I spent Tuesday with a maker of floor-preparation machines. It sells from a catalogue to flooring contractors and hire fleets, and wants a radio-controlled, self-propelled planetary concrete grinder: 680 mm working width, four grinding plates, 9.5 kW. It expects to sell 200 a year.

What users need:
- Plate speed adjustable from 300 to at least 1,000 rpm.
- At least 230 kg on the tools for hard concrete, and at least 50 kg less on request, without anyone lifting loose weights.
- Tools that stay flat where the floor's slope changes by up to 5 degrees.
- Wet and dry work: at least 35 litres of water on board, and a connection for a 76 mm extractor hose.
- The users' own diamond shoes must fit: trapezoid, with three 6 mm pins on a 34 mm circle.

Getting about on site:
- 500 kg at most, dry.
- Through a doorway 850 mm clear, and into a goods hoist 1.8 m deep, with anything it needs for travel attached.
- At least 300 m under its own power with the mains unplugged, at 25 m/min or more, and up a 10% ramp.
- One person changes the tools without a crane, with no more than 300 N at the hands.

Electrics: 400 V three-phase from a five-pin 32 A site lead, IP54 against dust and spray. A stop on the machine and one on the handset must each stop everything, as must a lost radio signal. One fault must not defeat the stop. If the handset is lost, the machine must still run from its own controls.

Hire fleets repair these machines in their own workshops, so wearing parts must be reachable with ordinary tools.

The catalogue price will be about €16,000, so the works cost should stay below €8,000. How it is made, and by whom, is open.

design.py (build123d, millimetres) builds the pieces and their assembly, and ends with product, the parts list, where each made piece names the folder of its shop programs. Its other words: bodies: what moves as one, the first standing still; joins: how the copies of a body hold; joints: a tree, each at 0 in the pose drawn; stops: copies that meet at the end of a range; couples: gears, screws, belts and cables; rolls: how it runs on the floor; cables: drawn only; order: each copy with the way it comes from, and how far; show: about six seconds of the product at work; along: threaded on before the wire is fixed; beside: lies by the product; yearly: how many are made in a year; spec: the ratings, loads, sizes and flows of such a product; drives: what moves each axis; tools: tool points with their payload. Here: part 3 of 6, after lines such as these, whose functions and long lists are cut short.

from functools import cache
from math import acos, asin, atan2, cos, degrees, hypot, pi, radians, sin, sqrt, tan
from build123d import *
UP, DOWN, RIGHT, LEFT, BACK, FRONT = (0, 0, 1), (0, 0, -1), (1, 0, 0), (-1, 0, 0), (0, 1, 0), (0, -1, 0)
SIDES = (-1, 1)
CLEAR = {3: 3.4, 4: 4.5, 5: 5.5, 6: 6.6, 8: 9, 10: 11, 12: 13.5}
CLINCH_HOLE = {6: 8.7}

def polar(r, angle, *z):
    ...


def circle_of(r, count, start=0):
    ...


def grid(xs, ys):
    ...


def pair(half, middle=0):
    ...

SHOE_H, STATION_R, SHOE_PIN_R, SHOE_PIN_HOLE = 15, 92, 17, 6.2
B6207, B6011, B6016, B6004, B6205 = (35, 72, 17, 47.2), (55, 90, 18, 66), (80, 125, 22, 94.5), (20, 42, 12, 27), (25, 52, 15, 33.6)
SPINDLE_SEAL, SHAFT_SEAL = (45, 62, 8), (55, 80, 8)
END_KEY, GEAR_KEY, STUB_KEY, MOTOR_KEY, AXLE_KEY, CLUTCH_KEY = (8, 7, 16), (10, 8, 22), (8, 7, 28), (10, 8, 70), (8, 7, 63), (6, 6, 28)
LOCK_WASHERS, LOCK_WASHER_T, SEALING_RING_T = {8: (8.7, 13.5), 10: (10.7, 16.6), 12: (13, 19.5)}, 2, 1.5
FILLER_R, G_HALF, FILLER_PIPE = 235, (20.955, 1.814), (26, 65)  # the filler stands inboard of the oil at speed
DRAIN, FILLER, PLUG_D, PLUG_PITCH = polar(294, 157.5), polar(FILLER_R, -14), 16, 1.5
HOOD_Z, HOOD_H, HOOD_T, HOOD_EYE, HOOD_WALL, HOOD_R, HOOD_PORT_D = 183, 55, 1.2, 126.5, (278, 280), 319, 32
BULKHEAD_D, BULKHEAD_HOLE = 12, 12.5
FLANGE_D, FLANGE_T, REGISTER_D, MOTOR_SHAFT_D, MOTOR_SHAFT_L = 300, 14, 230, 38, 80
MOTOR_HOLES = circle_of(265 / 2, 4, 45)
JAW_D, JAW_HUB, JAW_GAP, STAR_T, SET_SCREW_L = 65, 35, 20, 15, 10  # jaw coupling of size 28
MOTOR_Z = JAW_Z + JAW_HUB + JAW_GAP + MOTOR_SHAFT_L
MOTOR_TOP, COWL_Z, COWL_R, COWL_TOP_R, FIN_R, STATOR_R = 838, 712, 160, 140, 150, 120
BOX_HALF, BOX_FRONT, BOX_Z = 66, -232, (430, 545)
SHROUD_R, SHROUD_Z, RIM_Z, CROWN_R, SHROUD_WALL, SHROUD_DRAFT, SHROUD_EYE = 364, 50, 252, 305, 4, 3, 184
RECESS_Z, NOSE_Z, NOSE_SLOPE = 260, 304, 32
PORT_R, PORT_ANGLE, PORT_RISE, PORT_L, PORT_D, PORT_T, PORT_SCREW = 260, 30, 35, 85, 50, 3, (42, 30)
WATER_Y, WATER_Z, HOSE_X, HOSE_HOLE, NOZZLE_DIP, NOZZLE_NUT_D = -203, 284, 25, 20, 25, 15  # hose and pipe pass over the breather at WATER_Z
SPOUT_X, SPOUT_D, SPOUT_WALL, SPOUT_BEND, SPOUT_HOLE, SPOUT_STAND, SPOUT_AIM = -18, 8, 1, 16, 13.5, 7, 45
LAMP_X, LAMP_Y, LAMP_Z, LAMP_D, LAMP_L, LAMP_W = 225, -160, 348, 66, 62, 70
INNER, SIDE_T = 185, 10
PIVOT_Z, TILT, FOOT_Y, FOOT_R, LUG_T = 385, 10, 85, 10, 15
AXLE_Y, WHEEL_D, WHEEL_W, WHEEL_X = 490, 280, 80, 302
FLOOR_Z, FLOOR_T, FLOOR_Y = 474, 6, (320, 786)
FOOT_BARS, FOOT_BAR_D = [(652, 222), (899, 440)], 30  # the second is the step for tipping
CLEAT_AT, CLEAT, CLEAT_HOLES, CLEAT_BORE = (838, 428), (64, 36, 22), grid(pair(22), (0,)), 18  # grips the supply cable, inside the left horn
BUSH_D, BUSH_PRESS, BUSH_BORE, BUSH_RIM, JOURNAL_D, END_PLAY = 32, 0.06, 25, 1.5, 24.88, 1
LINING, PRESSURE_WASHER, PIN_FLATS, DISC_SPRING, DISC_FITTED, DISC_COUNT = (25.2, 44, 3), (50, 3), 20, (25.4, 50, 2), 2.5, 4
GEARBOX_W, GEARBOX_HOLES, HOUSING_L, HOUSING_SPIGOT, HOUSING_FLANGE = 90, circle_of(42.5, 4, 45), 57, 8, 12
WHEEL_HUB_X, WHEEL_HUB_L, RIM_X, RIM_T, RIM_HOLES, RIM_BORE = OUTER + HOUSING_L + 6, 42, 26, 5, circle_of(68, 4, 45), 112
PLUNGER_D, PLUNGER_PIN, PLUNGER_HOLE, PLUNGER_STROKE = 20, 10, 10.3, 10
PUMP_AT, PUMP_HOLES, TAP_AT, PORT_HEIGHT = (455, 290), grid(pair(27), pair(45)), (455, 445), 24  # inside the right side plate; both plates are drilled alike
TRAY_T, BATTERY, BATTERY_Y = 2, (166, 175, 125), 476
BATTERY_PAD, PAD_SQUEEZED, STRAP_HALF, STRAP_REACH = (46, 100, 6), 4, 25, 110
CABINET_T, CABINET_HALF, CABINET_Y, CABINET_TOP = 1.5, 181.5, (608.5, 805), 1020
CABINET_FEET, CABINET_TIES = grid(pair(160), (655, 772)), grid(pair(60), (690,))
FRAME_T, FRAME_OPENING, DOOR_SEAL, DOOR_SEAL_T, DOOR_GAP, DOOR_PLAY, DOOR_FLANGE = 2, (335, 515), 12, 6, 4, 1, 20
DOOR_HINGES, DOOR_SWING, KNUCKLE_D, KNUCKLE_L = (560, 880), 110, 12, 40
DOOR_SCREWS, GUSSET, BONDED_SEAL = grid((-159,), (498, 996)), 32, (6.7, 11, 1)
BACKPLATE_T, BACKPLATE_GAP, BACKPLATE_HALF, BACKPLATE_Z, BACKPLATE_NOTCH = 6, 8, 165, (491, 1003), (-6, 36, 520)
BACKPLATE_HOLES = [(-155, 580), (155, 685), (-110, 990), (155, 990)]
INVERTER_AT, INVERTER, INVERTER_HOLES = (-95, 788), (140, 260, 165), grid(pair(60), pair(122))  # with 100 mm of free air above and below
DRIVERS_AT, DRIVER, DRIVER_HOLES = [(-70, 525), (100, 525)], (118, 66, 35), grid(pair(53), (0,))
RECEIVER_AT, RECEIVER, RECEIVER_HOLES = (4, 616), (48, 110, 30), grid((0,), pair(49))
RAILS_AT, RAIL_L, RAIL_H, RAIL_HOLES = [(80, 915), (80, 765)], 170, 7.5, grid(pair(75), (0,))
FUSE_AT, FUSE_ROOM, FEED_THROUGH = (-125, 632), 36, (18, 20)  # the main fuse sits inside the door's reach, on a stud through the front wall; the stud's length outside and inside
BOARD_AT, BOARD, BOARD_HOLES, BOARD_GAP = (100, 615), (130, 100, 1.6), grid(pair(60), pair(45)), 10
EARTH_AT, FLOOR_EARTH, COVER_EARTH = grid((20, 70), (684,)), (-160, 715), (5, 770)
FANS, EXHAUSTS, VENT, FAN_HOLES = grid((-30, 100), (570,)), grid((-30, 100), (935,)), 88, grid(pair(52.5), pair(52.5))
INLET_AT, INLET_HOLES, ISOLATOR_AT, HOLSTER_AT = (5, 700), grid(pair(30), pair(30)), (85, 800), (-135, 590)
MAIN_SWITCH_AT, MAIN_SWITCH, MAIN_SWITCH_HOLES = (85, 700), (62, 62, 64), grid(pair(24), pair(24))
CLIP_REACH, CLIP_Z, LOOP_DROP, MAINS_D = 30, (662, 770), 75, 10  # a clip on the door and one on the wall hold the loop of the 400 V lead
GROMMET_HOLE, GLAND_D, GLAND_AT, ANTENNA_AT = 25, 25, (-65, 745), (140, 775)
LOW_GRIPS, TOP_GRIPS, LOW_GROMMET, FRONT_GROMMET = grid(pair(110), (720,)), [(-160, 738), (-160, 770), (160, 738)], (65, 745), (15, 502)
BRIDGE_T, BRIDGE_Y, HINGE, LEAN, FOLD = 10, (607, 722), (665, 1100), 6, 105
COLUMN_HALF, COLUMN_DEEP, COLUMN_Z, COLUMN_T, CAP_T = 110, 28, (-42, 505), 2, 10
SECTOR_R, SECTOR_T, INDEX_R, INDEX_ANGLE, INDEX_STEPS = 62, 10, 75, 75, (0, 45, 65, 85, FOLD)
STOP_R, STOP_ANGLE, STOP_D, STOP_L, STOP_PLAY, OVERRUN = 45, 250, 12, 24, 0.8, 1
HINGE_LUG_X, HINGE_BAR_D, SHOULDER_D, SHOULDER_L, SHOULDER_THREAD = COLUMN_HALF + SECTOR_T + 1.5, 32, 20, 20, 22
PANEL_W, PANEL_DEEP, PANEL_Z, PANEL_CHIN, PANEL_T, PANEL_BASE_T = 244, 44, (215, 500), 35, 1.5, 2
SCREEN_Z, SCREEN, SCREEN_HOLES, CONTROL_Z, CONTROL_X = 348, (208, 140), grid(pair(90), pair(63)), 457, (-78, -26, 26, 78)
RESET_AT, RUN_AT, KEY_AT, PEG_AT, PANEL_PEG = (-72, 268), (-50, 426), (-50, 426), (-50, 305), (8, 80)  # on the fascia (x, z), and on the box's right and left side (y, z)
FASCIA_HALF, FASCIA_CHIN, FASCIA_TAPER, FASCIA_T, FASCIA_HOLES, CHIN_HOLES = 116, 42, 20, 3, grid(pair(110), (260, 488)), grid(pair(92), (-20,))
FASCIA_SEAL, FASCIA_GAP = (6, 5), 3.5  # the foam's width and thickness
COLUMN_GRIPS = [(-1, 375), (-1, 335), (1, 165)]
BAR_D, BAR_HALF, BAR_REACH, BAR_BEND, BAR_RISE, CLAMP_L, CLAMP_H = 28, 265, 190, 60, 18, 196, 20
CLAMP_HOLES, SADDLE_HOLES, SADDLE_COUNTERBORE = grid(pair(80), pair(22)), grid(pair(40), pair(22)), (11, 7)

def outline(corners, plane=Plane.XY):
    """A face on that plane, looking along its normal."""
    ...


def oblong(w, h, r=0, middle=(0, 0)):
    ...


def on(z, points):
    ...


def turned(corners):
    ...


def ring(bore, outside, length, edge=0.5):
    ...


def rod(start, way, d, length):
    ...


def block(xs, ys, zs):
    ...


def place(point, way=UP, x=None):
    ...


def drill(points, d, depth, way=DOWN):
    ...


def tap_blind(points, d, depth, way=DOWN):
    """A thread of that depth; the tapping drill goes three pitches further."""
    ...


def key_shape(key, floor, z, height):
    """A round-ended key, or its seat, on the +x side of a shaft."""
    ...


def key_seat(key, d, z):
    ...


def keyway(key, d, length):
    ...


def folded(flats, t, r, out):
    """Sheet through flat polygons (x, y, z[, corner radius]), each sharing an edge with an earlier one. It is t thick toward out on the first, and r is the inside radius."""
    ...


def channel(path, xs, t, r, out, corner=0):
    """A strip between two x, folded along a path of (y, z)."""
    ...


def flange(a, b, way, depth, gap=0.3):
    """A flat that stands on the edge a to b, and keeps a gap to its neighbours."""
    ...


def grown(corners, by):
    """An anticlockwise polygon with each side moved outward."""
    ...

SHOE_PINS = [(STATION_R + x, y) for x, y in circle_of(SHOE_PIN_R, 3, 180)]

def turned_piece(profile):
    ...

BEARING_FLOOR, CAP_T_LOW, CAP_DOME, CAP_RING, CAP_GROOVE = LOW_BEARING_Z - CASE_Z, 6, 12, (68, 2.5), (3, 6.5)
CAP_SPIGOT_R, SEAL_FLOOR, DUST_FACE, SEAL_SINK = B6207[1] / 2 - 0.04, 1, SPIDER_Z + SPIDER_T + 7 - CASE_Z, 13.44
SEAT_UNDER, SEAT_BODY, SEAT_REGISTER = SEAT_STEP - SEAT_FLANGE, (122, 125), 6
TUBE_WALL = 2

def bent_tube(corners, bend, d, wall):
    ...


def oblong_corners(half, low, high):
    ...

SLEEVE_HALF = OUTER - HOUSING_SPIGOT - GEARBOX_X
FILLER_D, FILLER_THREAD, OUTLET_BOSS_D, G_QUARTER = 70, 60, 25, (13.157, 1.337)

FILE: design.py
CABINET_Z, CABINET_OUT, FRAME_Y = (FLOOR_Z + CABINET_T, CABINET_TOP - CABINET_T), CABINET_HALF + CABINET_T, CABINET_Y[1] - FRAME_T
CABINET_SIZE, CABINET_MIDDLE = (2 * CABINET_OUT, CABINET_TOP - FLOOR_Z), (0, sum(CABINET_Z) / 2)


def make_cabinet():
    """Floor, front wall and roof; the two sides and the door's frame are welded to it all round."""
    with BuildPart() as part:
        add(channel([(FRAME_Y, CABINET_Z[0]), *((CABINET_Y[0], z) for z in CABINET_Z), (FRAME_Y, CABINET_Z[1])], pair(CABINET_HALF), CABINET_T, 1.5, DOWN))
        for points, d in ((CABINET_FEET, CLEAR[6]), ([FLOOR_EARTH], CLEAR[5]), ([*LOW_GRIPS, LOW_GROMMET], GROMMET_HOLE), ([GLAND_AT], GLAND_D + 0.5)):
            drill(on(CABINET_Z[0], points), d, CABINET_T)
        for points, d in ((CABINET_TIES, CLINCH_HOLE[6]), (TOP_GRIPS, GROMMET_HOLE), ([ANTENNA_AT], BULKHEAD_HOLE)):
            drill(on(CABINET_Z[1], points), d, CABINET_T, UP)
        for points, d in ((BACKPLATE_HOLES, STANDOFF_D[6]), ([FRONT_GROMMET], GROMMET_HOLE), ([FUSE_AT], PANEL_HOLE)):
            drill([(x, CABINET_Y[0], z) for x, z in points], d, CABINET_T, FRONT)
    return part.part


def make_cabinet_side():
    """Drawn lying: its x is the machine's y, its y the height."""
    front, r = CABINET_Y[0] - CABINET_T, 1.5 + CABINET_T
    with BuildPart() as part:
        extrude(outline([(front, FLOOR_Z, r), (FRAME_Y, FLOOR_Z), (FRAME_Y, CABINET_TOP), (front, CABINET_TOP, r)]), CABINET_T)
    return part.part


def make_cabinet_frame():
    """Drawn lying: its y is the height. The door's seal bears on it, and two gussets hold the posts that the door is screwed down to."""
    corners = oblong(*FRAME_OPENING, 4, CABINET_MIDDLE)
    with BuildPart() as part:
        extrude(outline(oblong(*CABINET_SIZE, 0, CABINET_MIDDLE)), FRAME_T)
        extrude(outline([(x, y, -GUSSET if x < 0 else r) for x, y, r in corners]), FRAME_T, mode=Mode.SUBTRACT)
        drill(on(0, DOOR_SCREWS), STANDOFF_D[6], FRAME_T, UP)
    return part.part


STANDOFF_D = {4: 7.1, 6: 8.7}
COVER_Y, COVER_HALF = CABINET_Y[1] + DOOR_GAP, CABINET_OUT + DOOR_PLAY
DOOR_AXIS = (COVER_HALF + CABINET_T + KNUCKLE_D / 2, COVER_Y - DOOR_FLANGE - 2)


def about(middle, points):
    return [(middle[0] + x, middle[1] + z) for x, z in points]


FAN_SCREWS, FILTER_SCREWS = ([p for at in places for p in about(at, FAN_HOLES)] for places in (FANS, EXHAUSTS))
INLET_SCREWS, MAIN_SWITCH_SCREWS = about(INLET_AT, INLET_HOLES), about(MAIN_SWITCH_AT, MAIN_SWITCH_HOLES)
FAN_DEEP, FILTER_DEEP, INLET_FLANGE, SWITCH_PLATE_T, PANEL_HOLE = 25, 12, 8, 8, 22.5  # IEC 60947 panel hole


def make_cabinet_cover():
    """The door. Its four flanges lap over the cabinet, and shed water before it reaches the seal."""
    wall = [(x, COVER_Y, z) for x, z in oblong_corners(COVER_HALF, FLOOR_Z - DOOR_PLAY, CABINET_TOP + DOOR_PLAY)]
    with BuildPart() as part:
        add(folded([wall, *(flange(a, b, FRONT, DOOR_FLANGE) for a, b in zip(wall, wall[1:] + wall[:1]))], CABINET_T, 1.5, BACK))
        with BuildSketch(Plane.XZ.offset(-COVER_Y)):
            with Locations(FANS + EXHAUSTS):
                RectangleRounded(VENT, VENT, 6)
            for points, d in ((FAN_SCREWS + FILTER_SCREWS + MAIN_SWITCH_SCREWS, CLEAR[4]), ([*INLET_SCREWS, COVER_EARTH], CLEAR[5]), (DOOR_SCREWS, CLEAR[6]), ([INLET_AT], 56), ([ISOLATOR_AT, MAIN_SWITCH_AT], PANEL_HOLE)):
                with Locations(points):
                    Circle(d / 2)
        extrude(amount=-CABINET_T, mode=Mode.SUBTRACT)
    return part.part


REMOTE, HOLSTER_H = (68, 42, 200), 100


def make_holster():
    """A pocket for the remote; its open side lies on y = 0 and its floor on z = 0."""
    deep = REMOTE[1] + 8
    wall = [(x, deep, z) for x, z in oblong_corners(REMOTE[0] / 2 + 2, 0, HOLSTER_H)]
    with BuildPart() as part:
        add(folded([wall, *(flange(wall[k], wall[(k + 1) % 4], FRONT, deep) for k in (0, 1, 3))], CABINET_T, 1.5, BACK))
    return part.part


INVERTER_SCREWS, RECEIVER_SCREWS = about(INVERTER_AT, INVERTER_HOLES), about(RECEIVER_AT, RECEIVER_HOLES)
GEAR_SCREWS = [p for at in DRIVERS_AT for p in about(at, DRIVER_HOLES)] + RECEIVER_SCREWS
RAIL_SCREWS, BOARD_SCREWS = [p for at in RAILS_AT for p in about(at, RAIL_HOLES)], about(BOARD_AT, BOARD_HOLES)


def make_backplate():
    """Drawn lying: its y is the height, and its face z = 0 carries the gear."""
    with BuildPart() as part:
        (left, right, top), (low, high) = BACKPLATE_NOTCH, BACKPLATE_Z
        rounded = [(*c, 4) for c in ((left, low), (left, top), (right, top), (right, low), (BACKPLATE_HALF, low), (BACKPLATE_HALF, high))]
        extrude(outline([*rounded, *((-BACKPLATE_HALF, z, -GUSSET - 2) for z in (high, low))]), BACKPLATE_T)
        for points, d in ((BACKPLATE_HOLES, CLEAR[6]), (INVERTER_SCREWS + RAIL_SCREWS + EARTH_AT, 5), (GEAR_SCREWS, 4), (BOARD_SCREWS, 3), ([FUSE_AT], FUSE_ROOM)):
            drill(on(0, points), d, BACKPLATE_T, UP)
    return part.part


def make_control_board():
    with BuildPart() as part:
        extrude(outline(oblong(*BOARD[:2])), BOARD[2])
        drill(on(0, BOARD_HOLES), 3.2, BOARD[2], UP)
    return part.part


# ================================================================ Handle, in its own frame
COLUMN_INNER, COLUMN_FACE = COLUMN_HALF - COLUMN_T, COLUMN_T - COLUMN_DEEP
WIRE_WINDOW, PANEL_WINDOW, COLUMN_RECESSES = oblong(186, 190, 10, (0, 385)), oblong(200, 220, 3, (0, 369)), (85, 155)


def make_column():
    face = [(x, COLUMN_FACE, z) for x, z in oblong_corners(COLUMN_INNER, *COLUMN_Z)]
    with BuildPart() as part:
        add(folded([face, *(flange(face[k], face[(k + 1) % 4], BACK, COLUMN_DEEP - COLUMN_FACE, 0.01) for k in (1, 3))], COLUMN_T, 2, FRONT))
        for window in (WIRE_WINDOW, *(oblong(150, 28, 4, (0, z)) for z in COLUMN_RECESSES)):
            extrude(outline(window, Plane.XZ.offset(-COLUMN_FACE)), COLUMN_T, mode=Mode.SUBTRACT)
        drill([(-COLUMN_HALF, 0, 0)], HINGE_BAR_D + 0.3, 2 * COLUMN_HALF, RIGHT)
        for s, z in COLUMN_GRIPS:
            drill([(0, 0, z)], GROMMET_HOLE, COLUMN_HALF, (s, 0, 0))
    return part.part


def make_column_liner():
    """Closes the two recesses from behind."""
    with BuildPart() as part:
        extrude(outline(oblong(190, 140, 5)), COLUMN_T)
    return part.part


def make_column_back():
    with BuildPart() as part:
        extrude(outline(oblong(2 * COLUMN_INNER, COLUMN_Z[1] - COLUMN_Z[0], 1)), COLUMN_T)
    return part.part


def make_column_foot():  # closes the column's lower end
    with BuildPart() as part:
        extrude(outline(oblong(2 * COLUMN_HALF, 2 * COLUMN_DEEP, 1)), -COLUMN_T)
    return part.part


def make_column_cap():
    with BuildPart() as part:
        extrude(outline(oblong(2 * COLUMN_HALF + 4, 2 * COLUMN_DEEP + 10, 4)), CAP_T)
        drill(on(0, SADDLE_HOLES), 6, CAP_T, UP)
    return part.part


INDEX_HOLES = [polar(INDEX_R, INDEX_ANGLE - LEAN + step) for step in INDEX_STEPS]


def make_sector():
    """Its slot runs a degree past the first and the last hole, so that the pin always drops in."""
    arc = lambda r, start, more=0: Edge.make_three_point_arc(*(polar(r, start - LEAN + a) for a in (-more, FOLD / 2, FOLD + more)))
    with BuildPart() as part:
        with BuildSketch() as plan:
            Circle(SECTOR_R)
            SlotArc(arc(INDEX_R - 8, INDEX_ANGLE), 44)
            fillet([v for v in plan.vertices() if abs(hypot(v.X, v.Y) - SECTOR_R) < 0.01 and abs(v.Y) > 1], 10)
            Circle(HINGE_BAR_D / 2 + 0.15, mode=Mode.SUBTRACT)
            SlotArc(arc(STOP_R, STOP_ANGLE, OVERRUN - degrees(STOP_PLAY / 2 / STOP_R)), STOP_D + STOP_PLAY, mode=Mode.SUBTRACT)
        extrude(amount=SECTOR_T)
        drill(on(0, INDEX_HOLES), PLUNGER_HOLE, SECTOR_T, UP)
    return part.part


HINGE_BAR_HALF, HINGE_THREAD = HINGE_LUG_X - END_PLAY, SHOULDER_THREAD + 4
HINGE_BAR = [(0, -HINGE_BAR_HALF), (HINGE_BAR_D / 2, -HINGE_BAR_HALF, -1), (HINGE_BAR_D / 2, HINGE_BAR_HALF, -1), (0, HINGE_BAR_HALF)]


def make_hinge_bar():
    with BuildPart() as part:
        revolve(outline(HINGE_BAR, Plane.XZ), Axis.Z)
        for s in SIDES:
            tap_blind([(0, 0, s * HINGE_BAR_HALF)], 16, HINGE_THREAD, (0, 0, -s))
    return part.part


PANEL_FACE, PANEL_BACK, PANEL_INNER = PANEL_T - COLUMN_DEEP - PANEL_DEEP, -COLUMN_DEEP - PANEL_BASE_T, PANEL_W / 2 - PANEL_T
PANEL_PATH = [(PANEL_BACK, PANEL_Z[0]), (PANEL_FACE, PANEL_Z[0] + PANEL_CHIN), (PANEL_FACE, PANEL_Z[1] - PANEL_T), (PANEL_BACK, PANEL_Z[1] - PANEL_T)]  # inside the box
CHIN_ANGLE, FASCIA_RISE = degrees(atan2(PANEL_BACK - PANEL_FACE, PANEL_CHIN)), PANEL_T + FASCIA_GAP
FASCIA_Y = PANEL_FACE - FASCIA_RISE - FASCIA_T
ON_FACE = place((0, PANEL_FACE, 0), FRONT)  # the box's inner faces, with z outward
ON_CHIN = ON_FACE * Location((0, PANEL_Z[0] + PANEL_CHIN, 0), (CHIN_ANGLE, 0, 0))
FASCIA_SEATS = [ON_FACE * Pos(*p) for p in FASCIA_HOLES] + [ON_CHIN * Pos(*p) for p in CHIN_HOLES]


def make_panel_base():
    """The box's back, drawn lying: its y is the height. It is welded to the column all round the window."""
    with BuildPart() as part:
        extrude(outline(oblong_corners(PANEL_W / 2, PANEL_Z[0] - 3, PANEL_Z[1])), PANEL_BASE_T)
        extrude(outline(WIRE_WINDOW), PANEL_BASE_T, mode=Mode.SUBTRACT)
    return part.part


def make_panel_box():
    """Chin, face and top; the two sides and the base are welded to it all round."""
    with BuildPart() as part:
        add(channel(PANEL_PATH, pair(PANEL_INNER), PANEL_T, 1.5, DOWN))
        extrude(outline(PANEL_WINDOW, Plane(ON_FACE)), PANEL_T, mode=Mode.SUBTRACT)
        add([seat * rod((0, 0, -1), UP, STANDOFF_D[4], PANEL_T + 2) for seat in FASCIA_SEATS], mode=Mode.SUBTRACT)
    return part.part


def panel_side(*holes):
    """Drawn lying: its x is the handle's y, its y the height."""
    toe, knee, r = PANEL_Z[0] - PANEL_T / sin(radians(CHIN_ANGLE)), PANEL_Z[0] + PANEL_CHIN - PANEL_T * tan(radians(CHIN_ANGLE / 2)), 1.5 + PANEL_T
    with BuildPart() as part:
        extrude(outline([(PANEL_BACK, toe), (PANEL_BACK, PANEL_Z[1]), (PANEL_FACE - PANEL_T, PANEL_Z[1], r), (PANEL_FACE - PANEL_T, knee, r)]), PANEL_T)
        for at, d in holes:
            drill([(*at, 0)], d, PANEL_T, UP)
    return part.part


def make_left_panel_side():
    return panel_side((PEG_AT, PANEL_PEG[0] + 0.2), (KEY_AT, PANEL_HOLE))


def make_right_panel_side():
    return panel_side((RUN_AT, PANEL_HOLE))


def make_panel_peg():
    """The remote's neck strap hangs on it."""
    return pin(*PANEL_PEG, 0)


def make_fascia():
    """Carries the screen and the controls, and lies over the box's face and chin."""
    back, knee = PANEL_FACE - FASCIA_RISE, PANEL_Z[0] + PANEL_CHIN - FASCIA_RISE * tan(radians(CHIN_ANGLE / 2))
    (y, z), fold = polar(FASCIA_CHIN, CHIN_ANGLE - 90), [(x, back, knee) for x in pair(FASCIA_HALF)]
    on_chin = lambda s, share, less, *r: (s * (FASCIA_HALF - less), back + y * share, knee + z * share, *r)
    face, chin = [*fold, *((x, back, PANEL_Z[1] - 4, 5) for x in pair(-FASCIA_HALF))], [*fold, on_chin(1, 0.1, 0), on_chin(1, 1, FASCIA_TAPER, 5), on_chin(-1, 1, FASCIA_TAPER, 5), on_chin(-1, 0.1, 0)]
    with BuildPart() as part:
        add(folded([face, chin], FASCIA_T, FASCIA_T, FRONT))
        with BuildSketch(Plane.XZ.offset(-back)):
            with Locations((0, SCREEN_Z)):
                RectangleRounded(SCREEN[0] - 26, SCREEN[1] - 26, 2)
                with Locations(SCREEN_HOLES):
                    Circle(CLEAR[4] / 2)
            with Locations(grid(CONTROL_X, (CONTROL_Z,))):
                Circle(PANEL_HOLE / 2)
            with Locations(RESET_AT):
                Circle(BULKHEAD_HOLE / 2)
        extrude(amount=FASCIA_T, mode=Mode.SUBTRACT)
        add([seat * rod((0, 0, 0), UP, CLEAR[4], FASCIA_RISE + 2 * FASCIA_T) for seat in FASCIA_SEATS], mode=Mode.SUBTRACT)
    return part.part


def clamp_section():
    """Both halves are sawn from one extrusion; z = 0 is their back."""
    with BuildSketch(Plane.YZ) as section:
        add(outline([(-30, 0, -3), (30, 0, -3), (30, CLAMP_H), (-30, CLAMP_H)]))
        with Locations((0, CLAMP_H + 0.5)):
            Circle(BAR_D / 2, mode=Mode.SUBTRACT)
    return section.sketch.face()


def make_bar_saddle():
    with BuildPart() as part:
        extrude(clamp_section(), CLAMP_L / 2, both=True)
        drill(on(0, CLAMP_HOLES), 8, CLAMP_H, UP)
        drill(on(0, SADDLE_HOLES), CLEAR[6], CLAMP_H, UP)
        drill(on(CLAMP_H, SADDLE_HOLES), *SADDLE_COUNTERBORE)
    return part.part


def make_bar_clamp():
    with BuildPart() as part:
        extrude(clamp_section(), CLAMP_L / 2, both=True)
        drill(on(0, CLAMP_HOLES), CLEAR[8], CLAMP_H, UP)
    return part.part


BAR_CORNERS = [(0.5, 0), (BAR_HALF - 75, 0), (BAR_HALF + 25, -BAR_REACH), (-BAR_HALF - 25, -BAR_REACH), (75 - BAR_HALF, 0), (-0.5, 0)]

def make_handlebar():
    """A loop whose ends meet inside the clamp."""
    return bent_tube(BAR_CORNERS, BAR_BEND, BAR_D, TUBE_WALL)


# ================================================================ Standard parts
HEADS = {"ISO4762": {3: (5.5, 3, 2.5), 4: (7, 4, 3), 5: (8.5, 5, 4), 6: (10, 6, 5), 8: (13, 8, 6), 10: (16, 10, 8)},
         "ISO7380": {4: (7.6, 2.2, 2.5), 5: (9.5, 2.75, 3), 6: (10.5, 3.3, 4)}, "ISO4017": {6: (10, 4, 0), 10: (16, 6.4, 0), 12: (18, 7.5, 0)}}
NUTS = {4: (7, 3.2, 5), 5: (8, 4.7, 6.2), 10: (16, 8.4, 11.4), 20: (30, 18, 24)}


def hexagon(flats, z0, z1):
    return Solid.extrude(outline(circle_of(flats / sqrt(3), 6), Plane.XY.offset(z0)), (0, 0, z1 - z0))


@cache
def screw(standard, d, length):
    across, high, key = HEADS[standard][d]
    with BuildPart() as part:
        add(turned([(0, -length), (d / 2, -length, -0.5), (d / 2, 0), (0, 0)]))
        if standard == "ISO4017":
            add(hexagon(across, 0, high))
        else:
            crown = [(across / 2, high, -d / 10)] if standard == "ISO4762" else [(across / 2, 0.15 * high), (0.42 * across, 0.55 * high), (0.62 * key, high)]
            add(turned([(0, 0), (across / 2, 0), *crown, (0, high)]))
            add(hexagon(key, 0.45 * high, high), mode=Mode.SUBTRACT)
    return part.part


def make_seal_carrier_screw():
    with BuildPart() as part:
        add(turned([(0, -20), (3, -20, -0.5), (3, 3 - SEAL_SINK / 2), (SEAL_SINK / 2, 0), (0, 0)]))
        add(hexagon(4, -2.5, 0), mode=Mode.SUBTRACT)
    return part.part


def make_set_screw():
    with BuildPart() as part:
        add(turned([(0, -SET_SCREW_L), (4, -SET_SCREW_L, -0.6), (4, 0), (0, 0)]))
        add(hexagon(4, -4, 0), mode=Mode.SUBTRACT)
    return part.part


def nut(d, flats, high, collar=0):
    with BuildPart() as part:
        add(hexagon(flats, 0, high))
        if collar:
            add(rod((0, 0, 0), UP, 0.92 * flats, collar))
        Hole(d / 2)
    return part.part


def plain_ring(bore, outside, length):
    return turned_piece(ring(bore, outside, length, 0))


def race(r, width):
    return [(r, 0.25 * width), (r - 0.1 * width, 0.35 * width), (r - 0.1 * width, 0.65 * width), (r, 0.75 * width)]


def inner_ring(bearing):
    bore, _, width, shoulder = bearing
    return turned_piece([(bore / 2, 0, -0.6), (shoulder / 2, 0), *race(shoulder / 2, width), (shoulder / 2, width), (bore / 2, width, -0.6)])


def outer_ring(bearing):
    """With its balls, and its seals or cage set back from the faces."""
    _, outside, width, shoulder = bearing
    r, face = shoulder / 2 + 0.06, 0.35 * shoulder / 2 + 0.65 * outside / 2
    return turned_piece([(r, 0.5), (face, 0.5), (face, 0), (outside / 2, 0, -0.6), (outside / 2, width, -0.6), (face, width), (face, width - 0.5), (r, width - 0.5), *race(r, width)[::-1]])


def lock_washer(d):
    return plain_ring(*LOCK_WASHERS[d], LOCK_WASHER_T)


def lip_seal(bore, seat, width):
    outside = seat + 0.2
    return turned_piece([(bore / 2 + 2, 0), (outside / 2, 0, -0.6), (outside / 2, width, -0.6), (outside / 2 - 2.5, width), (outside / 2 - 2.5, 2), (bore / 2 + 3, 2), (bore / 2 + 3, width - 1), (bore / 2, width - 2), (bore / 2 + 2, 2)])


def parallel_key(key):
    """Lies on x = 0."""
    with BuildPart() as part:
        add(key_shape(key, 0, 0, key[1]))
    return part.part


def pin(d, length, edge):
    return turned_piece([(0, 0), (d / 2, 0, -edge), (d / 2, length, -edge), (0, length)])


def clinch_nut(d, outside, high):
    return turned_piece([(d / 2, -0.9), (CLINCH_HOLE[d] / 2, -0.9), (CLINCH_HOLE[d] / 2, 0), (outside / 2, 0), (outside / 2, high), (d / 2, high)])


def press_in_nut(d, hole):
    """Its knurled shank is pressed into the shroud's wall from inside, z = 0, and stays there when the screw is out."""
    r, flange_r = hole / 2 + 0.02, hole / 2 + 2.5
    return turned_piece([(d / 2, 0.2 - SHROUD_WALL), (r, 0.2 - SHROUD_WALL, -0.4), (r, 0), (flange_r, 0), (flange_r, 1.5), (d / 2, 1.5)])


CLIP_T, WALL_SAG = 2, 0.05  # flat faces stand off the shroud's curved wall by that much


def make_spout_clip():
    """Lies on the shroud's wall, z = 0, with its loop round the pipe."""
    middle = (SPOUT_X, -6, SPOUT_STAND - WALL_SAG)
    with BuildPart() as part:
        add([block(pair(6), pair(6), (0, CLIP_T)), block((SPOUT_X, -5), pair(6), (0.6, CLIP_T)), rod(middle, BACK, SPOUT_D + 4.6, 12)])
        drill([middle], SPOUT_D, 12, BACK)
        drill([(0, 0, 0)], 5.3, CLIP_T, UP)
    return part.part


def make_disc_spring():
    """As fitted, 0.9 flatter than free; its inner edge stands on z = 0."""
    (bore, outside, t), cone = DISC_SPRING, DISC_FITTED - DISC_SPRING[2]
    return turned_piece([(bore / 2, 0), (bore / 2 + 0.6, 0), (outside / 2, cone), (outside / 2, DISC_FITTED), (outside / 2 - 0.6, DISC_FITTED), (bore / 2, t)])


PULL_THREAD = 12


def make_stop_dowel():
    with BuildPart() as part:
        add(pin(STOP_D, STOP_L, 1))
        tap_blind([(0, 0, STOP_L)], 6, PULL_THREAD)
    return part.part


def make_wing_nut():
    with BuildPart() as part:
        revolve(outline([(0, 0), (12, 0), (9.6, 15.6), (0, 15.6)], Plane.XZ), Axis.Z)
        for s in SIDES:
            extrude(outline([(s * 8, 4), (s * 30, 20, 4), (s * 27, 31.2, 4), (s * 19, 31.2, 4), (s * 8, 15)], Plane.XZ), 2.4, both=True)
        Hole(6)
    return part.part


def make_cable_cleat():
    """One half; the cable runs along y, in its face at the top."""
    with BuildPart() as part:
        extrude(outline(oblong(*CLEAT[:2], 6)), CLEAT[2])
        drill([(0, -CLEAT[1] / 2, CLEAT[2])], CLEAT_BORE, CLEAT[1], BACK)
        drill(on(0, CLEAT_HOLES), CLEAR[8], CLEAT[2], UP)
    return part.part


def make_fascia_seal():
    with BuildPart() as part:
        with BuildSketch():
            add(outline(grown(PANEL_WINDOW, FASCIA_SEAL[0])))
            add(outline(PANEL_WINDOW), mode=Mode.SUBTRACT)
        extrude(amount=FASCIA_SEAL[1])
    return part.part


def make_cap_seal():
    with BuildPart() as part:
        Torus(sum(CAP_RING) / 2, CAP_RING[1] / 2)
    return part.part


def make_v_ring():
    """Stretched over the motor seat; its lip bears on z = 0."""
    return turned_piece([(SEAT_BODY[0] + 0.5 + r, z) for r, z in ((0, 7), (3, 7), (14, -0.3), (15, 1.5), (7, 9), (15, 9), (10, 20), (0, 20))])


def make_dust_ring():
    """A V-ring, stretched over a spindle's collar; it stands on the drive flange, z = 0."""
    return turned_piece([(SPINDLE_SEAL[0] / 2 - 0.4 + r, z) for r, z in ((0, 0), (4, 0), (5, 4), (2, 4.5), (5.3, 6.5), (4.8, 7.3), (0.8, 5), (0, 4.5))])


def make_hood_grommet():
    r, bore = HOOD_PORT_D / 2, FILLER_PIPE[0] / 2 - 0.2
    return turned_piece([(bore, -4), (r + 1.5, -4, -1), (r + 1.5, -HOOD_T), (r, -HOOD_T), (r, 0), (r + 3, 0), (r + 3, 3, -1), (bore, 3, -1)])


CUFF = (PORT_D - 0.4, PORT_D + 8, 30)


def make_hose_clip():
    r = CUFF[1] / 2 - 0.6
    with BuildPart() as part:
        add([plain_ring(2 * r, 2 * r + 1.6, 9), block((-r - 10, -r - 0.4), pair(8), (-1, 10)), rod((-r - 5.5, 8, 4.5), BACK, 7, 6)])
    return part.part


def make_lock_nut():
    with BuildPart() as part:
        revolve(outline([(B6016[0] / 2, 0), (47, 0), (52.5, 3.5), (52.5, 15), (B6016[0] / 2, 15)], Plane.XZ), Axis.Z)
        with PolarLocations(52.5, 4):
            Box(7, 8, 40, mode=Mode.SUBTRACT)
    return part.part


def make_oil_plug():
    with BuildPart() as part:
        add(turned([(0, -12), (PLUG_D / 2, -12, -0.8), (PLUG_D / 2, 0), (10.5, 0), (10.5, 3), (0, 3)]))
        add(hexagon(8, -4.5, 3), mode=Mode.SUBTRACT)
    return part.part


PIPE_THREAD = 12


def make_filler_pipe():
    """Brings the filler up through the hood, to just under the oil port."""
    (d, length), r = FILLER_PIPE, G_HALF[0] / 2
    with BuildPart() as part:
        revolve(outline([(6, -PIPE_THREAD), (r, -PIPE_THREAD, -0.8), (r, 0), (d / 2, 0), (d / 2, length, -0.5), (r, length), (r, length - PIPE_THREAD - 2), (6, length - PIPE_THREAD - 2)], Plane.XZ), Axis.Z)
        add(hexagon(12.2, -PIPE_THREAD, length), mode=Mode.SUBTRACT)
    return part.part


def make_breather():
    """Its valve lets air in and out, and keeps the oil in when the machine is tipped; its wing turns by hand, and the dipstick reaches below the gears."""
    with BuildPart() as part:
        add(turned([(0, -PIPE_THREAD), (G_HALF[0] / 2, -PIPE_THREAD, -0.8), (G_HALF[0] / 2, 0), (13, 0), (13, 8, -1), (0, 8)]))
        extrude(outline(oblong(24, 20, 4, (0, 14)), Plane.XZ), 2.5, both=True)
        add(rod((0, 0, -PIPE_THREAD), DOWN, 4, 140))
    return part.part


def make_grease_nipple():
    """Its shank ends just over a pinion's teeth."""
    return bulkhead(BULKHEAD_D, 16, 17, [(3.2, 5), (2.4, 10), (3.25, 12), (2, 15), (0, 15)])


def make_hinge_screw():
    with BuildPart() as part:
        add(turned([(0, -SHOULDER_L - SHOULDER_THREAD), (8, -SHOULDER_L - SHOULDER_THREAD, -1), (8, -SHOULDER_L), (SHOULDER_D / 2 - 0.02, -SHOULDER_L), (SHOULDER_D / 2 - 0.02, 0), (15, 0), (15, 14, -1), (0, 14)]))
        add(hexagon(10, 6, 14), mode=Mode.SUBTRACT)
    return part.part


def make_plunger_body():
    """z = 0 under its hexagon."""
    with BuildPart() as part:
        add([hexagon(22, 0, 8), rod((0, 0, 0), DOWN, PLUNGER_D, LUG_T)])
        Hole(PLUNGER_PIN / 2 + 0.03)
    return part.part


def make_plunger_pin():
    return turned_piece([(0, -LUG_T - PLUNGER_STROKE), (PLUNGER_PIN / 2, -LUG_T - PLUNGER_STROKE, -0.8), (PLUNGER_PIN / 2, 8), (9, 8), (9, 17), (15, 22, 2), (15, 30, 3), (0, 30)])


def grommet(ways):
    """Seals round each of its cables; z = 0 on the sheet's outer face."""
    with BuildPart() as part:
        add(turned([(0, -4), (14, -4, -1), (14, -2), (GROMMET_HOLE / 2, -2), (GROMMET_HOLE / 2, 0), (15.5, 0), (15.5, 3, -1.5), (0, 3)]))
        for x, y, d in ways:
            drill([(x, y, 3)], d, 7)
    return part.part


def cord_grip(d):
    """Snaps into the sheet, z = 0; its dome nut grips and seals a cable of that diameter."""
    r = GROMMET_HOLE / 2
    with BuildPart() as part:
        add([turned([(0, -7), (r - 0.5, -7), (r + 0.6, -2), (r, -2), (r, 8), (13, 8), (13, 22, 6), (0, 22)]), hexagon(28, 0, 5)])
        Hole(d / 2)
        drill([(0, 0, 0)], GROMMET_HOLE - 3, 7)
    return part.part


def make_cable_clip():
    """Sticks to z = 0, and holds a cable that runs along y."""
    with BuildPart() as part:
        extrude(outline(oblong(20, 28, 3)), 2)
        add([block(pair(2), pair(4), (0, CLIP_REACH)), rod((0, -4, CLIP_REACH), BACK, MAINS_D + 4, 8)])
        drill([(0, -4, CLIP_REACH)], MAINS_D, 8, BACK)
    return part.part


def make_gland():
    with BuildPart() as part:
        add([turned([(0, -9), (GLAND_D / 2, -9), (GLAND_D / 2, 8), (15, 8), (15, 28, 6), (0, 28)]), hexagon(30, 0, 5)])
        Hole(7.2)
    return part.part


def make_board_post():
    with BuildPart() as part:
        add([hexagon(5.5, 0, BOARD_GAP), rod((0, 0, 0), DOWN, 3, 6)])
        drill([(0, 0, BOARD_GAP)], 3, 7)
    return part.part


# ================================================================ Bought units
ROTOR = [(20, 130), (60, 130), (60, 300), (17.5, 300), (17.5, 400)]


def make_motor():
    """z = 0 on the flange's face; terminal box to the front."""
    top, cowl, (box_low, box_high), fins = MOTOR_TOP - MOTOR_Z, COWL_Z - MOTOR_Z, (z - MOTOR_Z for z in BOX_Z), 70
    with BuildPart() as part:
        add(turned([(0, -4), (REGISTER_D / 2, -4, -0.8), (REGISTER_D / 2, 0), (FLANGE_D / 2, 0), (FLANGE_D / 2, FLANGE_T, -1), (104, FLANGE_T, 4), (106, 45), (STATOR_R, 58),
                    (STATOR_R, cowl + 12), (COWL_R - 3, cowl + 12), (COWL_R - 3, cowl), (COWL_R, cowl), (COWL_R, cowl + 55, 250), (COWL_TOP_R, top, 14), (0, top)]))
        fin = outline([(STATOR_R - 2, fins), (FIN_R, fins + 22, 8), (FIN_R, cowl + 13), (STATOR_R - 2, cowl + 13)], Plane.XZ.offset(-2))
        add([Rot(0, 0, 9 * k) * Solid.extrude(fin, (0, -4, 0)) for k in range(40) if k % 10 != 5])
        add(block(pair(BOX_HALF - 12), (-FIN_R - 8, -100), (box_low + 8, box_high + 62)))
        for (w, y0, y1) in ((0, -FIN_R, BOX_FRONT + 28), (3, BOX_FRONT + 28, BOX_FRONT + 5), (-10, BOX_FRONT + 5, BOX_FRONT)):
            extrude(outline(oblong(2 * (BOX_HALF + w), box_high - box_low + 2 * w, 12, (0, (box_low + box_high) / 2)), Plane.XZ.offset(-y0)), y0 - y1)
        add([rod((x, BOX_FRONT + 6, z), FRONT, 8, 5) for x, z in grid(pair(BOX_HALF - 4), pair((box_high - box_low) / 2 - 4, (box_low + box_high) / 2))])
        with BuildSketch(Plane.XZ.offset(-BOX_FRONT)), Locations((0, (box_low + box_high) / 2)):  # raised frame on the lid
            RectangleRounded(42, 42, 3)
            RectangleRounded(34, 34, 1, mode=Mode.SUBTRACT)
        extrude(amount=1.5)
        add(block((FIN_R - 8, FIN_R + 1), pair(32), pair(40, (box_low + box_high) / 2 + 70)))  # rating plate
        add(place((-BOX_HALF, MOTOR_GLAND[1], MOTOR_GLAND[2] - MOTOR_Z), LEFT) * turned([(0, -1), (17, -1), (17, 6), (15, 6), (15, 22, 5), (0, 22)]))
        for s in SIDES:  # lifting eyes
            add(Pos(s * 84, -FIN_R + 18, box_high + 75) * Rot(90, 0, 0) * Solid.make_torus(19, 6))
        add([rod(polar(COWL_R - 2, a, cowl + 22), polar(1, a, 0), 12, 7) for a in (-90, 30, 150)])
        with BuildSketch(Plane.XY.offset(top)):  # fan grille
            with Locations([p for p in grid(range(-110, 111, 22), range(-110, 111, 22)) if hypot(*p) < 112]):
                Rectangle(17, 17)
        extrude(amount=-6, mode=Mode.SUBTRACT)
        drill(on(0, MOTOR_HOLES), 14.5, FLANGE_T + 2, UP)
        add(turned([(0, -4), (20.05, -4), *((r + 0.05, z + rise) for (r, z), rise in zip(ROTOR, (-0.1, -0.1, 0.1, 0.1, 0.1))), (0, ROTOR[-1][1] + 0.1)]), mode=Mode.SUBTRACT)
    return part.part


MOTOR_GLAND, MOTOR_KEY_Z = (-BOX_HALF - 22, -178, 480), -MOTOR_SHAFT_L / 2


def make_motor_shaft():
    with BuildPart() as part:
        add(turned([(0, -MOTOR_SHAFT_L), (MOTOR_SHAFT_D / 2, -MOTOR_SHAFT_L, -1), (MOTOR_SHAFT_D / 2, 0), (20, 0), *ROTOR, (0, ROTOR[-1][1])]))
        key_seat(MOTOR_KEY, MOTOR_SHAFT_D, MOTOR_KEY_Z)
    return part.part


JAW_ANGLE, JAW_BORE, STAR_RING = 22.5, 40.6, (30, 40)


def wedges(r0, r1, z0, z1, angle, middles):
    wedge = Solid.revolve(outline([(r0, z0), (r1, z0), (r1, z1), (r0, z1)], Plane.XZ), angle, Axis.Z)
    return [Rot(0, 0, a - angle / 2) * wedge for a in middles]


def coupling_hub(d, key):
    """Its four jaws point up; a set screw bears on the key."""
    with BuildPart() as part:
        revolve(outline(ring(d + 0.03, JAW_D, JAW_HUB, 0), Plane.XZ), Axis.Z)
        add(wedges(JAW_BORE / 2, JAW_D / 2, JAW_HUB, JAW_HUB + (JAW_GAP + STAR_T) / 2, JAW_ANGLE, [JAW_ANGLE + 90 * k for k in range(4)]))
        keyway(key, d, JAW_HUB)
        drill([(d / 2, 0, JAW_HUB / 2)], 8, JAW_D, RIGHT)
    return part.part


def make_coupling_star():
    """Its eight arms are a little wider than the gaps between the jaws, and their pips keep it midway between the hubs."""
    pip = (JAW_GAP - STAR_T) / 2 - 0.2
    with BuildPart() as part:
        add(plain_ring(*STAR_RING, STAR_T))
        add(wedges(STAR_RING[1] / 2 - 1, JAW_D / 2 - 0.5, 0, STAR_T, JAW_ANGLE + 0.4, range(0, 360, 45)))
        add([rod(p, UP, 4, STAR_T + 2 * pip) for p in on(-pip, circle_of(27, 8))])
    return part.part


WORM_RISE, WHEEL_MOTOR_END = 50, 275


def make_gearmotor():
    """Size 050 worm box with its motor and brake; the axle is z, and the motor points along +x, which is up on the machine."""
    half = GEARBOX_W / 2
    with BuildPart() as part:
        extrude(outline(oblong(118, 142, 10, (0, 12))), half, both=True)
        add(rod((50, WORM_RISE, 0), RIGHT, 64, 30))
        extrude(outline(oblong(86, 86, 10, (WORM_RISE, 0)), Plane.YZ.offset(78)), 150)
        add(rod((228, WORM_RISE, 0), RIGHT, 76, WHEEL_MOTOR_END - 228))
        Hole(20.05)
        for s in SIDES:
            drill(on(s * half, GEARBOX_HOLES), 8, 16, (0, 0, -s))
    return part.part


def make_gearmotor_output():
    with BuildPart() as part:
        revolve(outline([(B6205[0] / 2 + 0.01, -SLEEVE_HALF), *((r, z) for r, z in [(16.6, -SLEEVE_HALF), (16.6, 1 - SLEEVE_HALF), (20, 1 - SLEEVE_HALF), (20, SLEEVE_HALF - 1), (16.6, SLEEVE_HALF - 1), (16.6, SLEEVE_HALF)]),
                         (B6205[0] / 2 + 0.01, SLEEVE_HALF)], Plane.XZ), Axis.Z)
        with Locations((0, 0, -SLEEVE_HALF)):
            keyway(AXLE_KEY, B6205[0], 2 * SLEEVE_HALF)
    return part.part


RIM_R_OUT, WEB_Z = 95, WHEEL_HUB_X + 0.1 + BUSH_RIM + RIM_X - WHEEL_X


def make_tyre():
    r, half = WHEEL_D / 2, WHEEL_W / 2
    grooves = [c for z in pair(13) for c in ((r, z - 2), (r - 4, z - 2), (r - 4, z + 2), (r, z + 2))]
    with BuildPart() as part:
        add(turned([(RIM_R_OUT, 4 - half), (r - 22, -half), (r, -half, 9), *grooves, (r, half, 9), (r - 22, half), (RIM_R_OUT, half - 4)]))
        add([Rot(0, 0, 15 * k + turn) * block((r - 4, r + 1), pair(2.5), zs) for k in range(24) for turn, zs in ((4, (-half, -13)), (11.5, pair(13)), (4, (13, half)))], mode=Mode.SUBTRACT)
    return part.part


def make_rim():
    half = WHEEL_W / 2 - 4
    with BuildPart() as part:
        add(turned([(RIM_BORE / 2, WEB_Z), (89, WEB_Z), (91, -half), (RIM_R_OUT, -half), (RIM_R_OUT, half), (91, half), (88, WEB_Z + RIM_T), (RIM_BORE / 2, WEB_Z + RIM_T)]))
        drill(on(WEB_Z, RIM_HOLES), CLEAR[8], RIM_T, UP)
    return part.part


def make_shoe():
    """On the plate's underside, z = 0, at its station on +x: a trapezoid back with three pins and two diamond segments."""
    with BuildPart() as part:
        extrude(outline([(STATION_R - 23, -19, 3), (STATION_R + 21, -28, 3), (STATION_R + 21, 28, 3), (STATION_R - 23, 19, 3)]), -5)
        add([block(pair(20, STATION_R), pair(5, y), (-SHOE_H, -5)) for y in pair(11)] + [rod((x, y, 0), UP, 6, 6) for x, y in SHOE_PINS])
    return part.part


def make_lamp():
    """Shines along +z; its trunnions lie on x."""
    r, half = LAMP_D / 2, LAMP_L / 2
    with BuildPart() as part:
        ribs = [c for z in (-20, -12) for c in ((r - 4, z), (r - 8, z), (r - 8, z + 4), (r - 4, z + 4))]
        add(turned([(0, -half), (r - 4, -half, 6), *ribs, (r - 4, 14), (r, 16), (r, half, -1.5), (r - 4, half), (r - 4, half - 5), (0, half - 5)]))
        add(rod((-LAMP_W / 2, 0, 0), RIGHT, 15, LAMP_W))
        for x, y in circle_of(r + 1.5, 4, 45):  # the bezel's lugs and screws
            add([rod((x, y, 18), UP, 7, half - 22), rod((x, y, half - 4), UP, 4.5, 2)])
        add(block(pair(7), (r - 6, r + 4), (-6, 22)))  # tab on top
        for s in SIDES:
            drill([(s * LAMP_W / 2, 0, 0)], 6, 10, (-s, 0, 0))
    return part.part


def make_lamp_lens():
    r, z = LAMP_D / 2 - 4, LAMP_L / 2 - 5
    return turned_piece([(0, z), (r, z), (r, z + 4), (r - 7, z + 4), (r - 7, z + 1), (17, z + 1), (10, z + 8, 14), (0, z + 8)])


def bulkhead(d, thread, flats, outside):
    """A fitting with a hexagon on z = 0, a thread below and the outline outside above."""
    with BuildPart() as part:
        add([hexagon(flats, 0, 5), turned([(0, -thread), (d / 2, -thread, -0.5), (d / 2, 0), *outside])])
    return part.part


NOZZLE_ELBOW, NOZZLE_WAY = (0, 0, 14), (0, *polar(1, 90 + NOSE_SLOPE + NOZZLE_DIP))


def elbow(corner, way, d, length, bore):
    """A bulkhead fitting whose outlet leaves the corner that way."""
    top = corner[2] + d / 2 + 1.5
    with BuildPart() as part:
        add([bulkhead(BULKHEAD_D, 16, 17, [(7, 5), (7, top, -0.5), (0, top)]), rod(corner, way, d, length)])
        drill([(0, 0, -16)], 6, corner[2] + 18, UP)
        drill([corner], bore, length, way)
    return part.part


def make_nozzle():
    """Throws a flat fan of mist down onto the floor ahead. It unscrews from outside, and draws its hose out after it."""
    return elbow(NOZZLE_ELBOW, NOZZLE_WAY, 10, 20, 1)


# Tap and pump have z = 0 on the side plate's inner face, and y up.
TAP_NECK, TAP_PORTS, PUMP_PORTS = SIDE_T + 6, [(-25, 0, -PORT_HEIGHT), (0, -20, -PORT_HEIGHT), (0, 0, -45)], [(0, 68, PORT_HEIGHT), (30, 33, PORT_HEIGHT)]


def make_water_tap():
    """Water comes in at the front; it leaves freely downward to the pump, and past the needle to the spout."""
    middle = Vector(0, 0, -PORT_HEIGHT)
    with BuildPart() as part:
        add([block(pair(14), pair(14), (-36, 0)), turned([(0, 0), (11, 0), (11, TAP_NECK, -0.5), (0, TAP_NECK)]), block(pair(3), pair(9), (TAP_NECK, TAP_NECK + 18))])
        add([rod(p, middle - Vector(p), 14, 14) for p in TAP_PORTS])
    return part.part


def make_water_pump():
    with BuildPart() as part:
        extrude(outline(oblong(66, 110, 5)), UNIT_FOOT)
        add([rod((0, -50, PORT_HEIGHT - 0.5), BACK, 42, 75), block(pair(22), (25, 60), (0, 46)), rod(PUMP_PORTS[0], FRONT, 12, 10), rod(PUMP_PORTS[1], LEFT, 12, 10)])
        drill(on(0, PUMP_HOLES), CLEAR[4], UNIT_FOOT, UP)
    return part.part


def make_antenna():
    return bulkhead(BULKHEAD_D, 10, 17, [(6, 10), (5, 45, 4), (0, 45)])


VALVE_L = 44


def make_water_valve():
    with BuildPart() as part:
        add(bulkhead(G_QUARTER[0], 10, 19, [(11, 5), (11, VALVE_L - 8), (7, VALVE_L - 8), (7, VALVE_L), (0, VALVE_L)]))
        add(block((8, 48), pair(14), (8, 36)))
        Hole(3)
    return part.part


def make_drain_cock():
    """Shut, with its lever across."""
    with BuildPart() as part:
        add(bulkhead(G_QUARTER[0], 10, 19, [(10, 5), (10, 32), (5, 32), (5, 50, -1), (0, 50)]))
        add([rod((0, 0, 19), RIGHT, 9, 16), block((15, 19), (-24, 6), pair(4, 19))])
        drill([(0, 0, -10)], 8, 22, UP)
        drill([(0, 0, 50)], 7, 24)
    return part.part


def make_filler_cap():
    with BuildPart() as part:
        add(turned([(0, -12), (FILLER_THREAD / 2, -12, -1), (FILLER_THREAD / 2, 0), (39, 0), (39, 8, -2), (0, 8)]))
        with PolarLocations(43, 10):
            Cylinder(7, 40, mode=Mode.SUBTRACT)
    return part.part


BATTERY_POLES = grid(pair(40), (35,))


def make_battery():
    with BuildPart() as part:
        extrude(outline(oblong(*BATTERY[:2], 5)), BATTERY[2])
        chamfer(part.edges().filter_by(Plane.XY), 2)
        add([rod((x, y, BATTERY[2]), UP, 14, 6) for x, y in BATTERY_POLES])
    return part.part


def make_battery_pad():
    with BuildPart() as part:
        extrude(outline(oblong(*BATTERY_PAD[:2])), -BATTERY_PAD[2])
    return part.part


POLE_FUSE = (20, 20, 14)


def make_battery_fuse():
    """Screws onto the feed-through's inner end, under an insulating cap."""
    with BuildPart() as part:
        extrude(outline(oblong(*POLE_FUSE[:2], 3)), POLE_FUSE[2])
        add(rod((0, 0, 0), DOWN, 5, 7))
    return part.part


def make_feed_through():
    """An insulated stud; z = 0 on the wall's outer face, and z points inward."""
    outside, inside = FEED_THROUGH
    with BuildPart() as part:
        add([turned([(0, -outside), (8, -outside, 2), (8, -5), (11, -5), (11, 12), (9, 12), (9, inside), (0, inside)]), hexagon(27, -5, 0)])
        drill([(0, 0, inside)], 5, 9)
    return part.part


ISOLATOR_DEEP = 36


def make_isolator():
    """Its body lies behind the panel, z = 0."""
    with BuildPart() as part:
        add([turned([(0, -ISOLATOR_DEEP), (23, -ISOLATOR_DEEP, 3), (23, 0), (11, 0), (11, 12, -0.5), (0, 12)]), block(pair(3), pair(9), (12, 34))])
    return part.part


UNIT_FOOT = 3


def unit(size, holes=(), d=0, foot=0, slots=0):
    """A box for the backplate; its screws bear on a foot along two opposite ends."""
    w, h, deep = size
    with BuildPart() as part:
        extrude(outline(oblong(w, h, 3)), foot)
        ends = abs(holes[0][1]) > abs(holes[0][0])
        extrude(outline(oblong(w - 26 * (not ends), h - 30 * ends, 3)), deep)
        drill(on(0, holes), CLEAR[d], foot, UP)
        add([block(pair(w / 2 - 20), pair(2, h / 2 - 32 - 9 * k), (deep - 2, deep)) for k in range(slots)] + [block(pair(18), pair(10), (deep - 1, deep))], mode=Mode.SUBTRACT)
    return part.part


def make_inverter():
    """Its fan blows through the fins at its back."""
    with BuildPart() as part:
        add(unit(INVERTER, INVERTER_HOLES, 5, UNIT_FOOT, 8))
        add([block(pair(3.5, x), pair(INVERTER[1] / 2), (UNIT_FOOT, 70)) for x in range(-60, 61, 10)], mode=Mode.SUBTRACT)
    return part.part


LUG_REACH, EARTH_LUG_T, EARTH_LUG_H = 13, 0.8, 12


def make_earth_lug():
    with BuildPart() as part:
        extrude(outline(oblong(LUG_REACH + 10, 10, 4.5, (LUG_REACH / 2, 0))), EARTH_LUG_T)
        add(rod((LUG_REACH, 0, 0), UP, 6, EARTH_LUG_H))
        Hole(5.3 / 2)
    return part.part


def make_tube_plug():
    rib = FOOT_BAR_D / 2 - TUBE_WALL + 0.3
    return turned_piece([(0, -14), (rib, -14, -1), (rib, 0), (FOOT_BAR_D / 2, 0), (FOOT_BAR_D / 2, 3, -1), (0, 3)])


def make_din_rail():
    """EN 60715, 35 x 7.5."""
    with BuildPart() as part:
        half = [(13.5, 0), (13.5, RAIL_H - 1), (17.5, RAIL_H - 1), (17.5, RAIL_H), (12.5, RAIL_H), (12.5, 1)]
        extrude(outline(half + [(-y, z) for y, z in half[::-1]], Plane.YZ), RAIL_L / 2, both=True)
        drill(on(0, RAIL_HOLES), CLEAR[5], 1, UP)
    return part.part


def din_unit(size):
    """Its sprung claws snap over the rail."""
    w, h, deep = size
    with BuildPart() as part:
        half = [(17.5, 4), (h / 2, 4), (h / 2, 0.7 * deep), (22, 0.7 * deep), (22, deep)]
        claw = [(17.5, RAIL_H), (17.5, RAIL_H - 1), (16.9, RAIL_H - 1)]
        extrude(outline(claw + half + [(-y, z) for y, z in (claw + half)[::-1]], Plane.YZ), w / 2, both=True)
    return part.part


def make_fan():
    with BuildPart() as part:
        extrude(outline(oblong(120, 120, 6)), FAN_DEEP)
        drill(on(0, FAN_HOLES), 4.3, FAN_DEEP, UP)
        drill([(0, 0, 0)], 112, FAN_DEEP - 3, UP)
        drill([(0, 0, 0)], 104, FAN_DEEP, UP)
        add([rod((0, 0, 3), UP, 46, FAN_DEEP - 3)] + [Rot(0, 0, 45 * k) * block(pair(57), pair(1.5), (FAN_DEEP - 3, FAN_DEEP)) for k in range(4)])
    return part.part


def make_air_filter():
    """Its louvres shed water toward +y, which is down; they unclip from outside for a new mat, which is not drawn"""
    slat = [(0, 4), (1.5, 4), (9.5, FILTER_DEEP), (8, FILTER_DEEP)]
    with BuildPart() as part:
        extrude(outline(oblong(120, 120, 6)), FILTER_DEEP)
        extrude(outline(oblong(VENT + 4, VENT + 4)), FILTER_DEEP, mode=Mode.SUBTRACT)
        for y in range(-49, 40, 8):
            extrude(outline([(y + dy, z) for dy, z in slat], Plane.YZ), VENT / 2 + 3, both=True)
        drill(on(0, FAN_HOLES), 4.3, FILTER_DEEP, UP)
    return part.part


def make_door_seal():
    w, h = (size - 4 for size in CABINET_SIZE)
    with BuildPart() as part:
        with BuildSketch():
            Rectangle(w, h)
            Rectangle(w - 2 * DOOR_SEAL, h - 2 * DOOR_SEAL, mode=Mode.SUBTRACT)
        extrude(amount=DOOR_SEAL_T)
    return part.part


# The halves of a lift-off hinge meet at z = 0; each is welded on by its web.
KNUCKLE_PIN = (7, 25)


def make_hinge_pin():
    """On the cabinet's side; its lug stops the open door."""
    r = KNUCKLE_D / 2
    with BuildPart() as part:
        add([rod((0, 0, 0), DOWN, KNUCKLE_D, KNUCKLE_L), block((CABINET_OUT - DOOR_AXIS[0], 0), (-r, 0), (-KNUCKLE_L, 0)), turned([(0, 0), (KNUCKLE_PIN[0] / 2, 0), (KNUCKLE_PIN[0] / 2, KNUCKLE_PIN[1], -1), (0, KNUCKLE_PIN[1])])])
        add([Rot(0, 0, 90 - DOOR_SWING) * block(xs, (-4, 0), zs) for xs, zs in (((0, 10), (-12, -0.5)), ((r + 0.3, 10), (-1, 8)))])
    return part.part
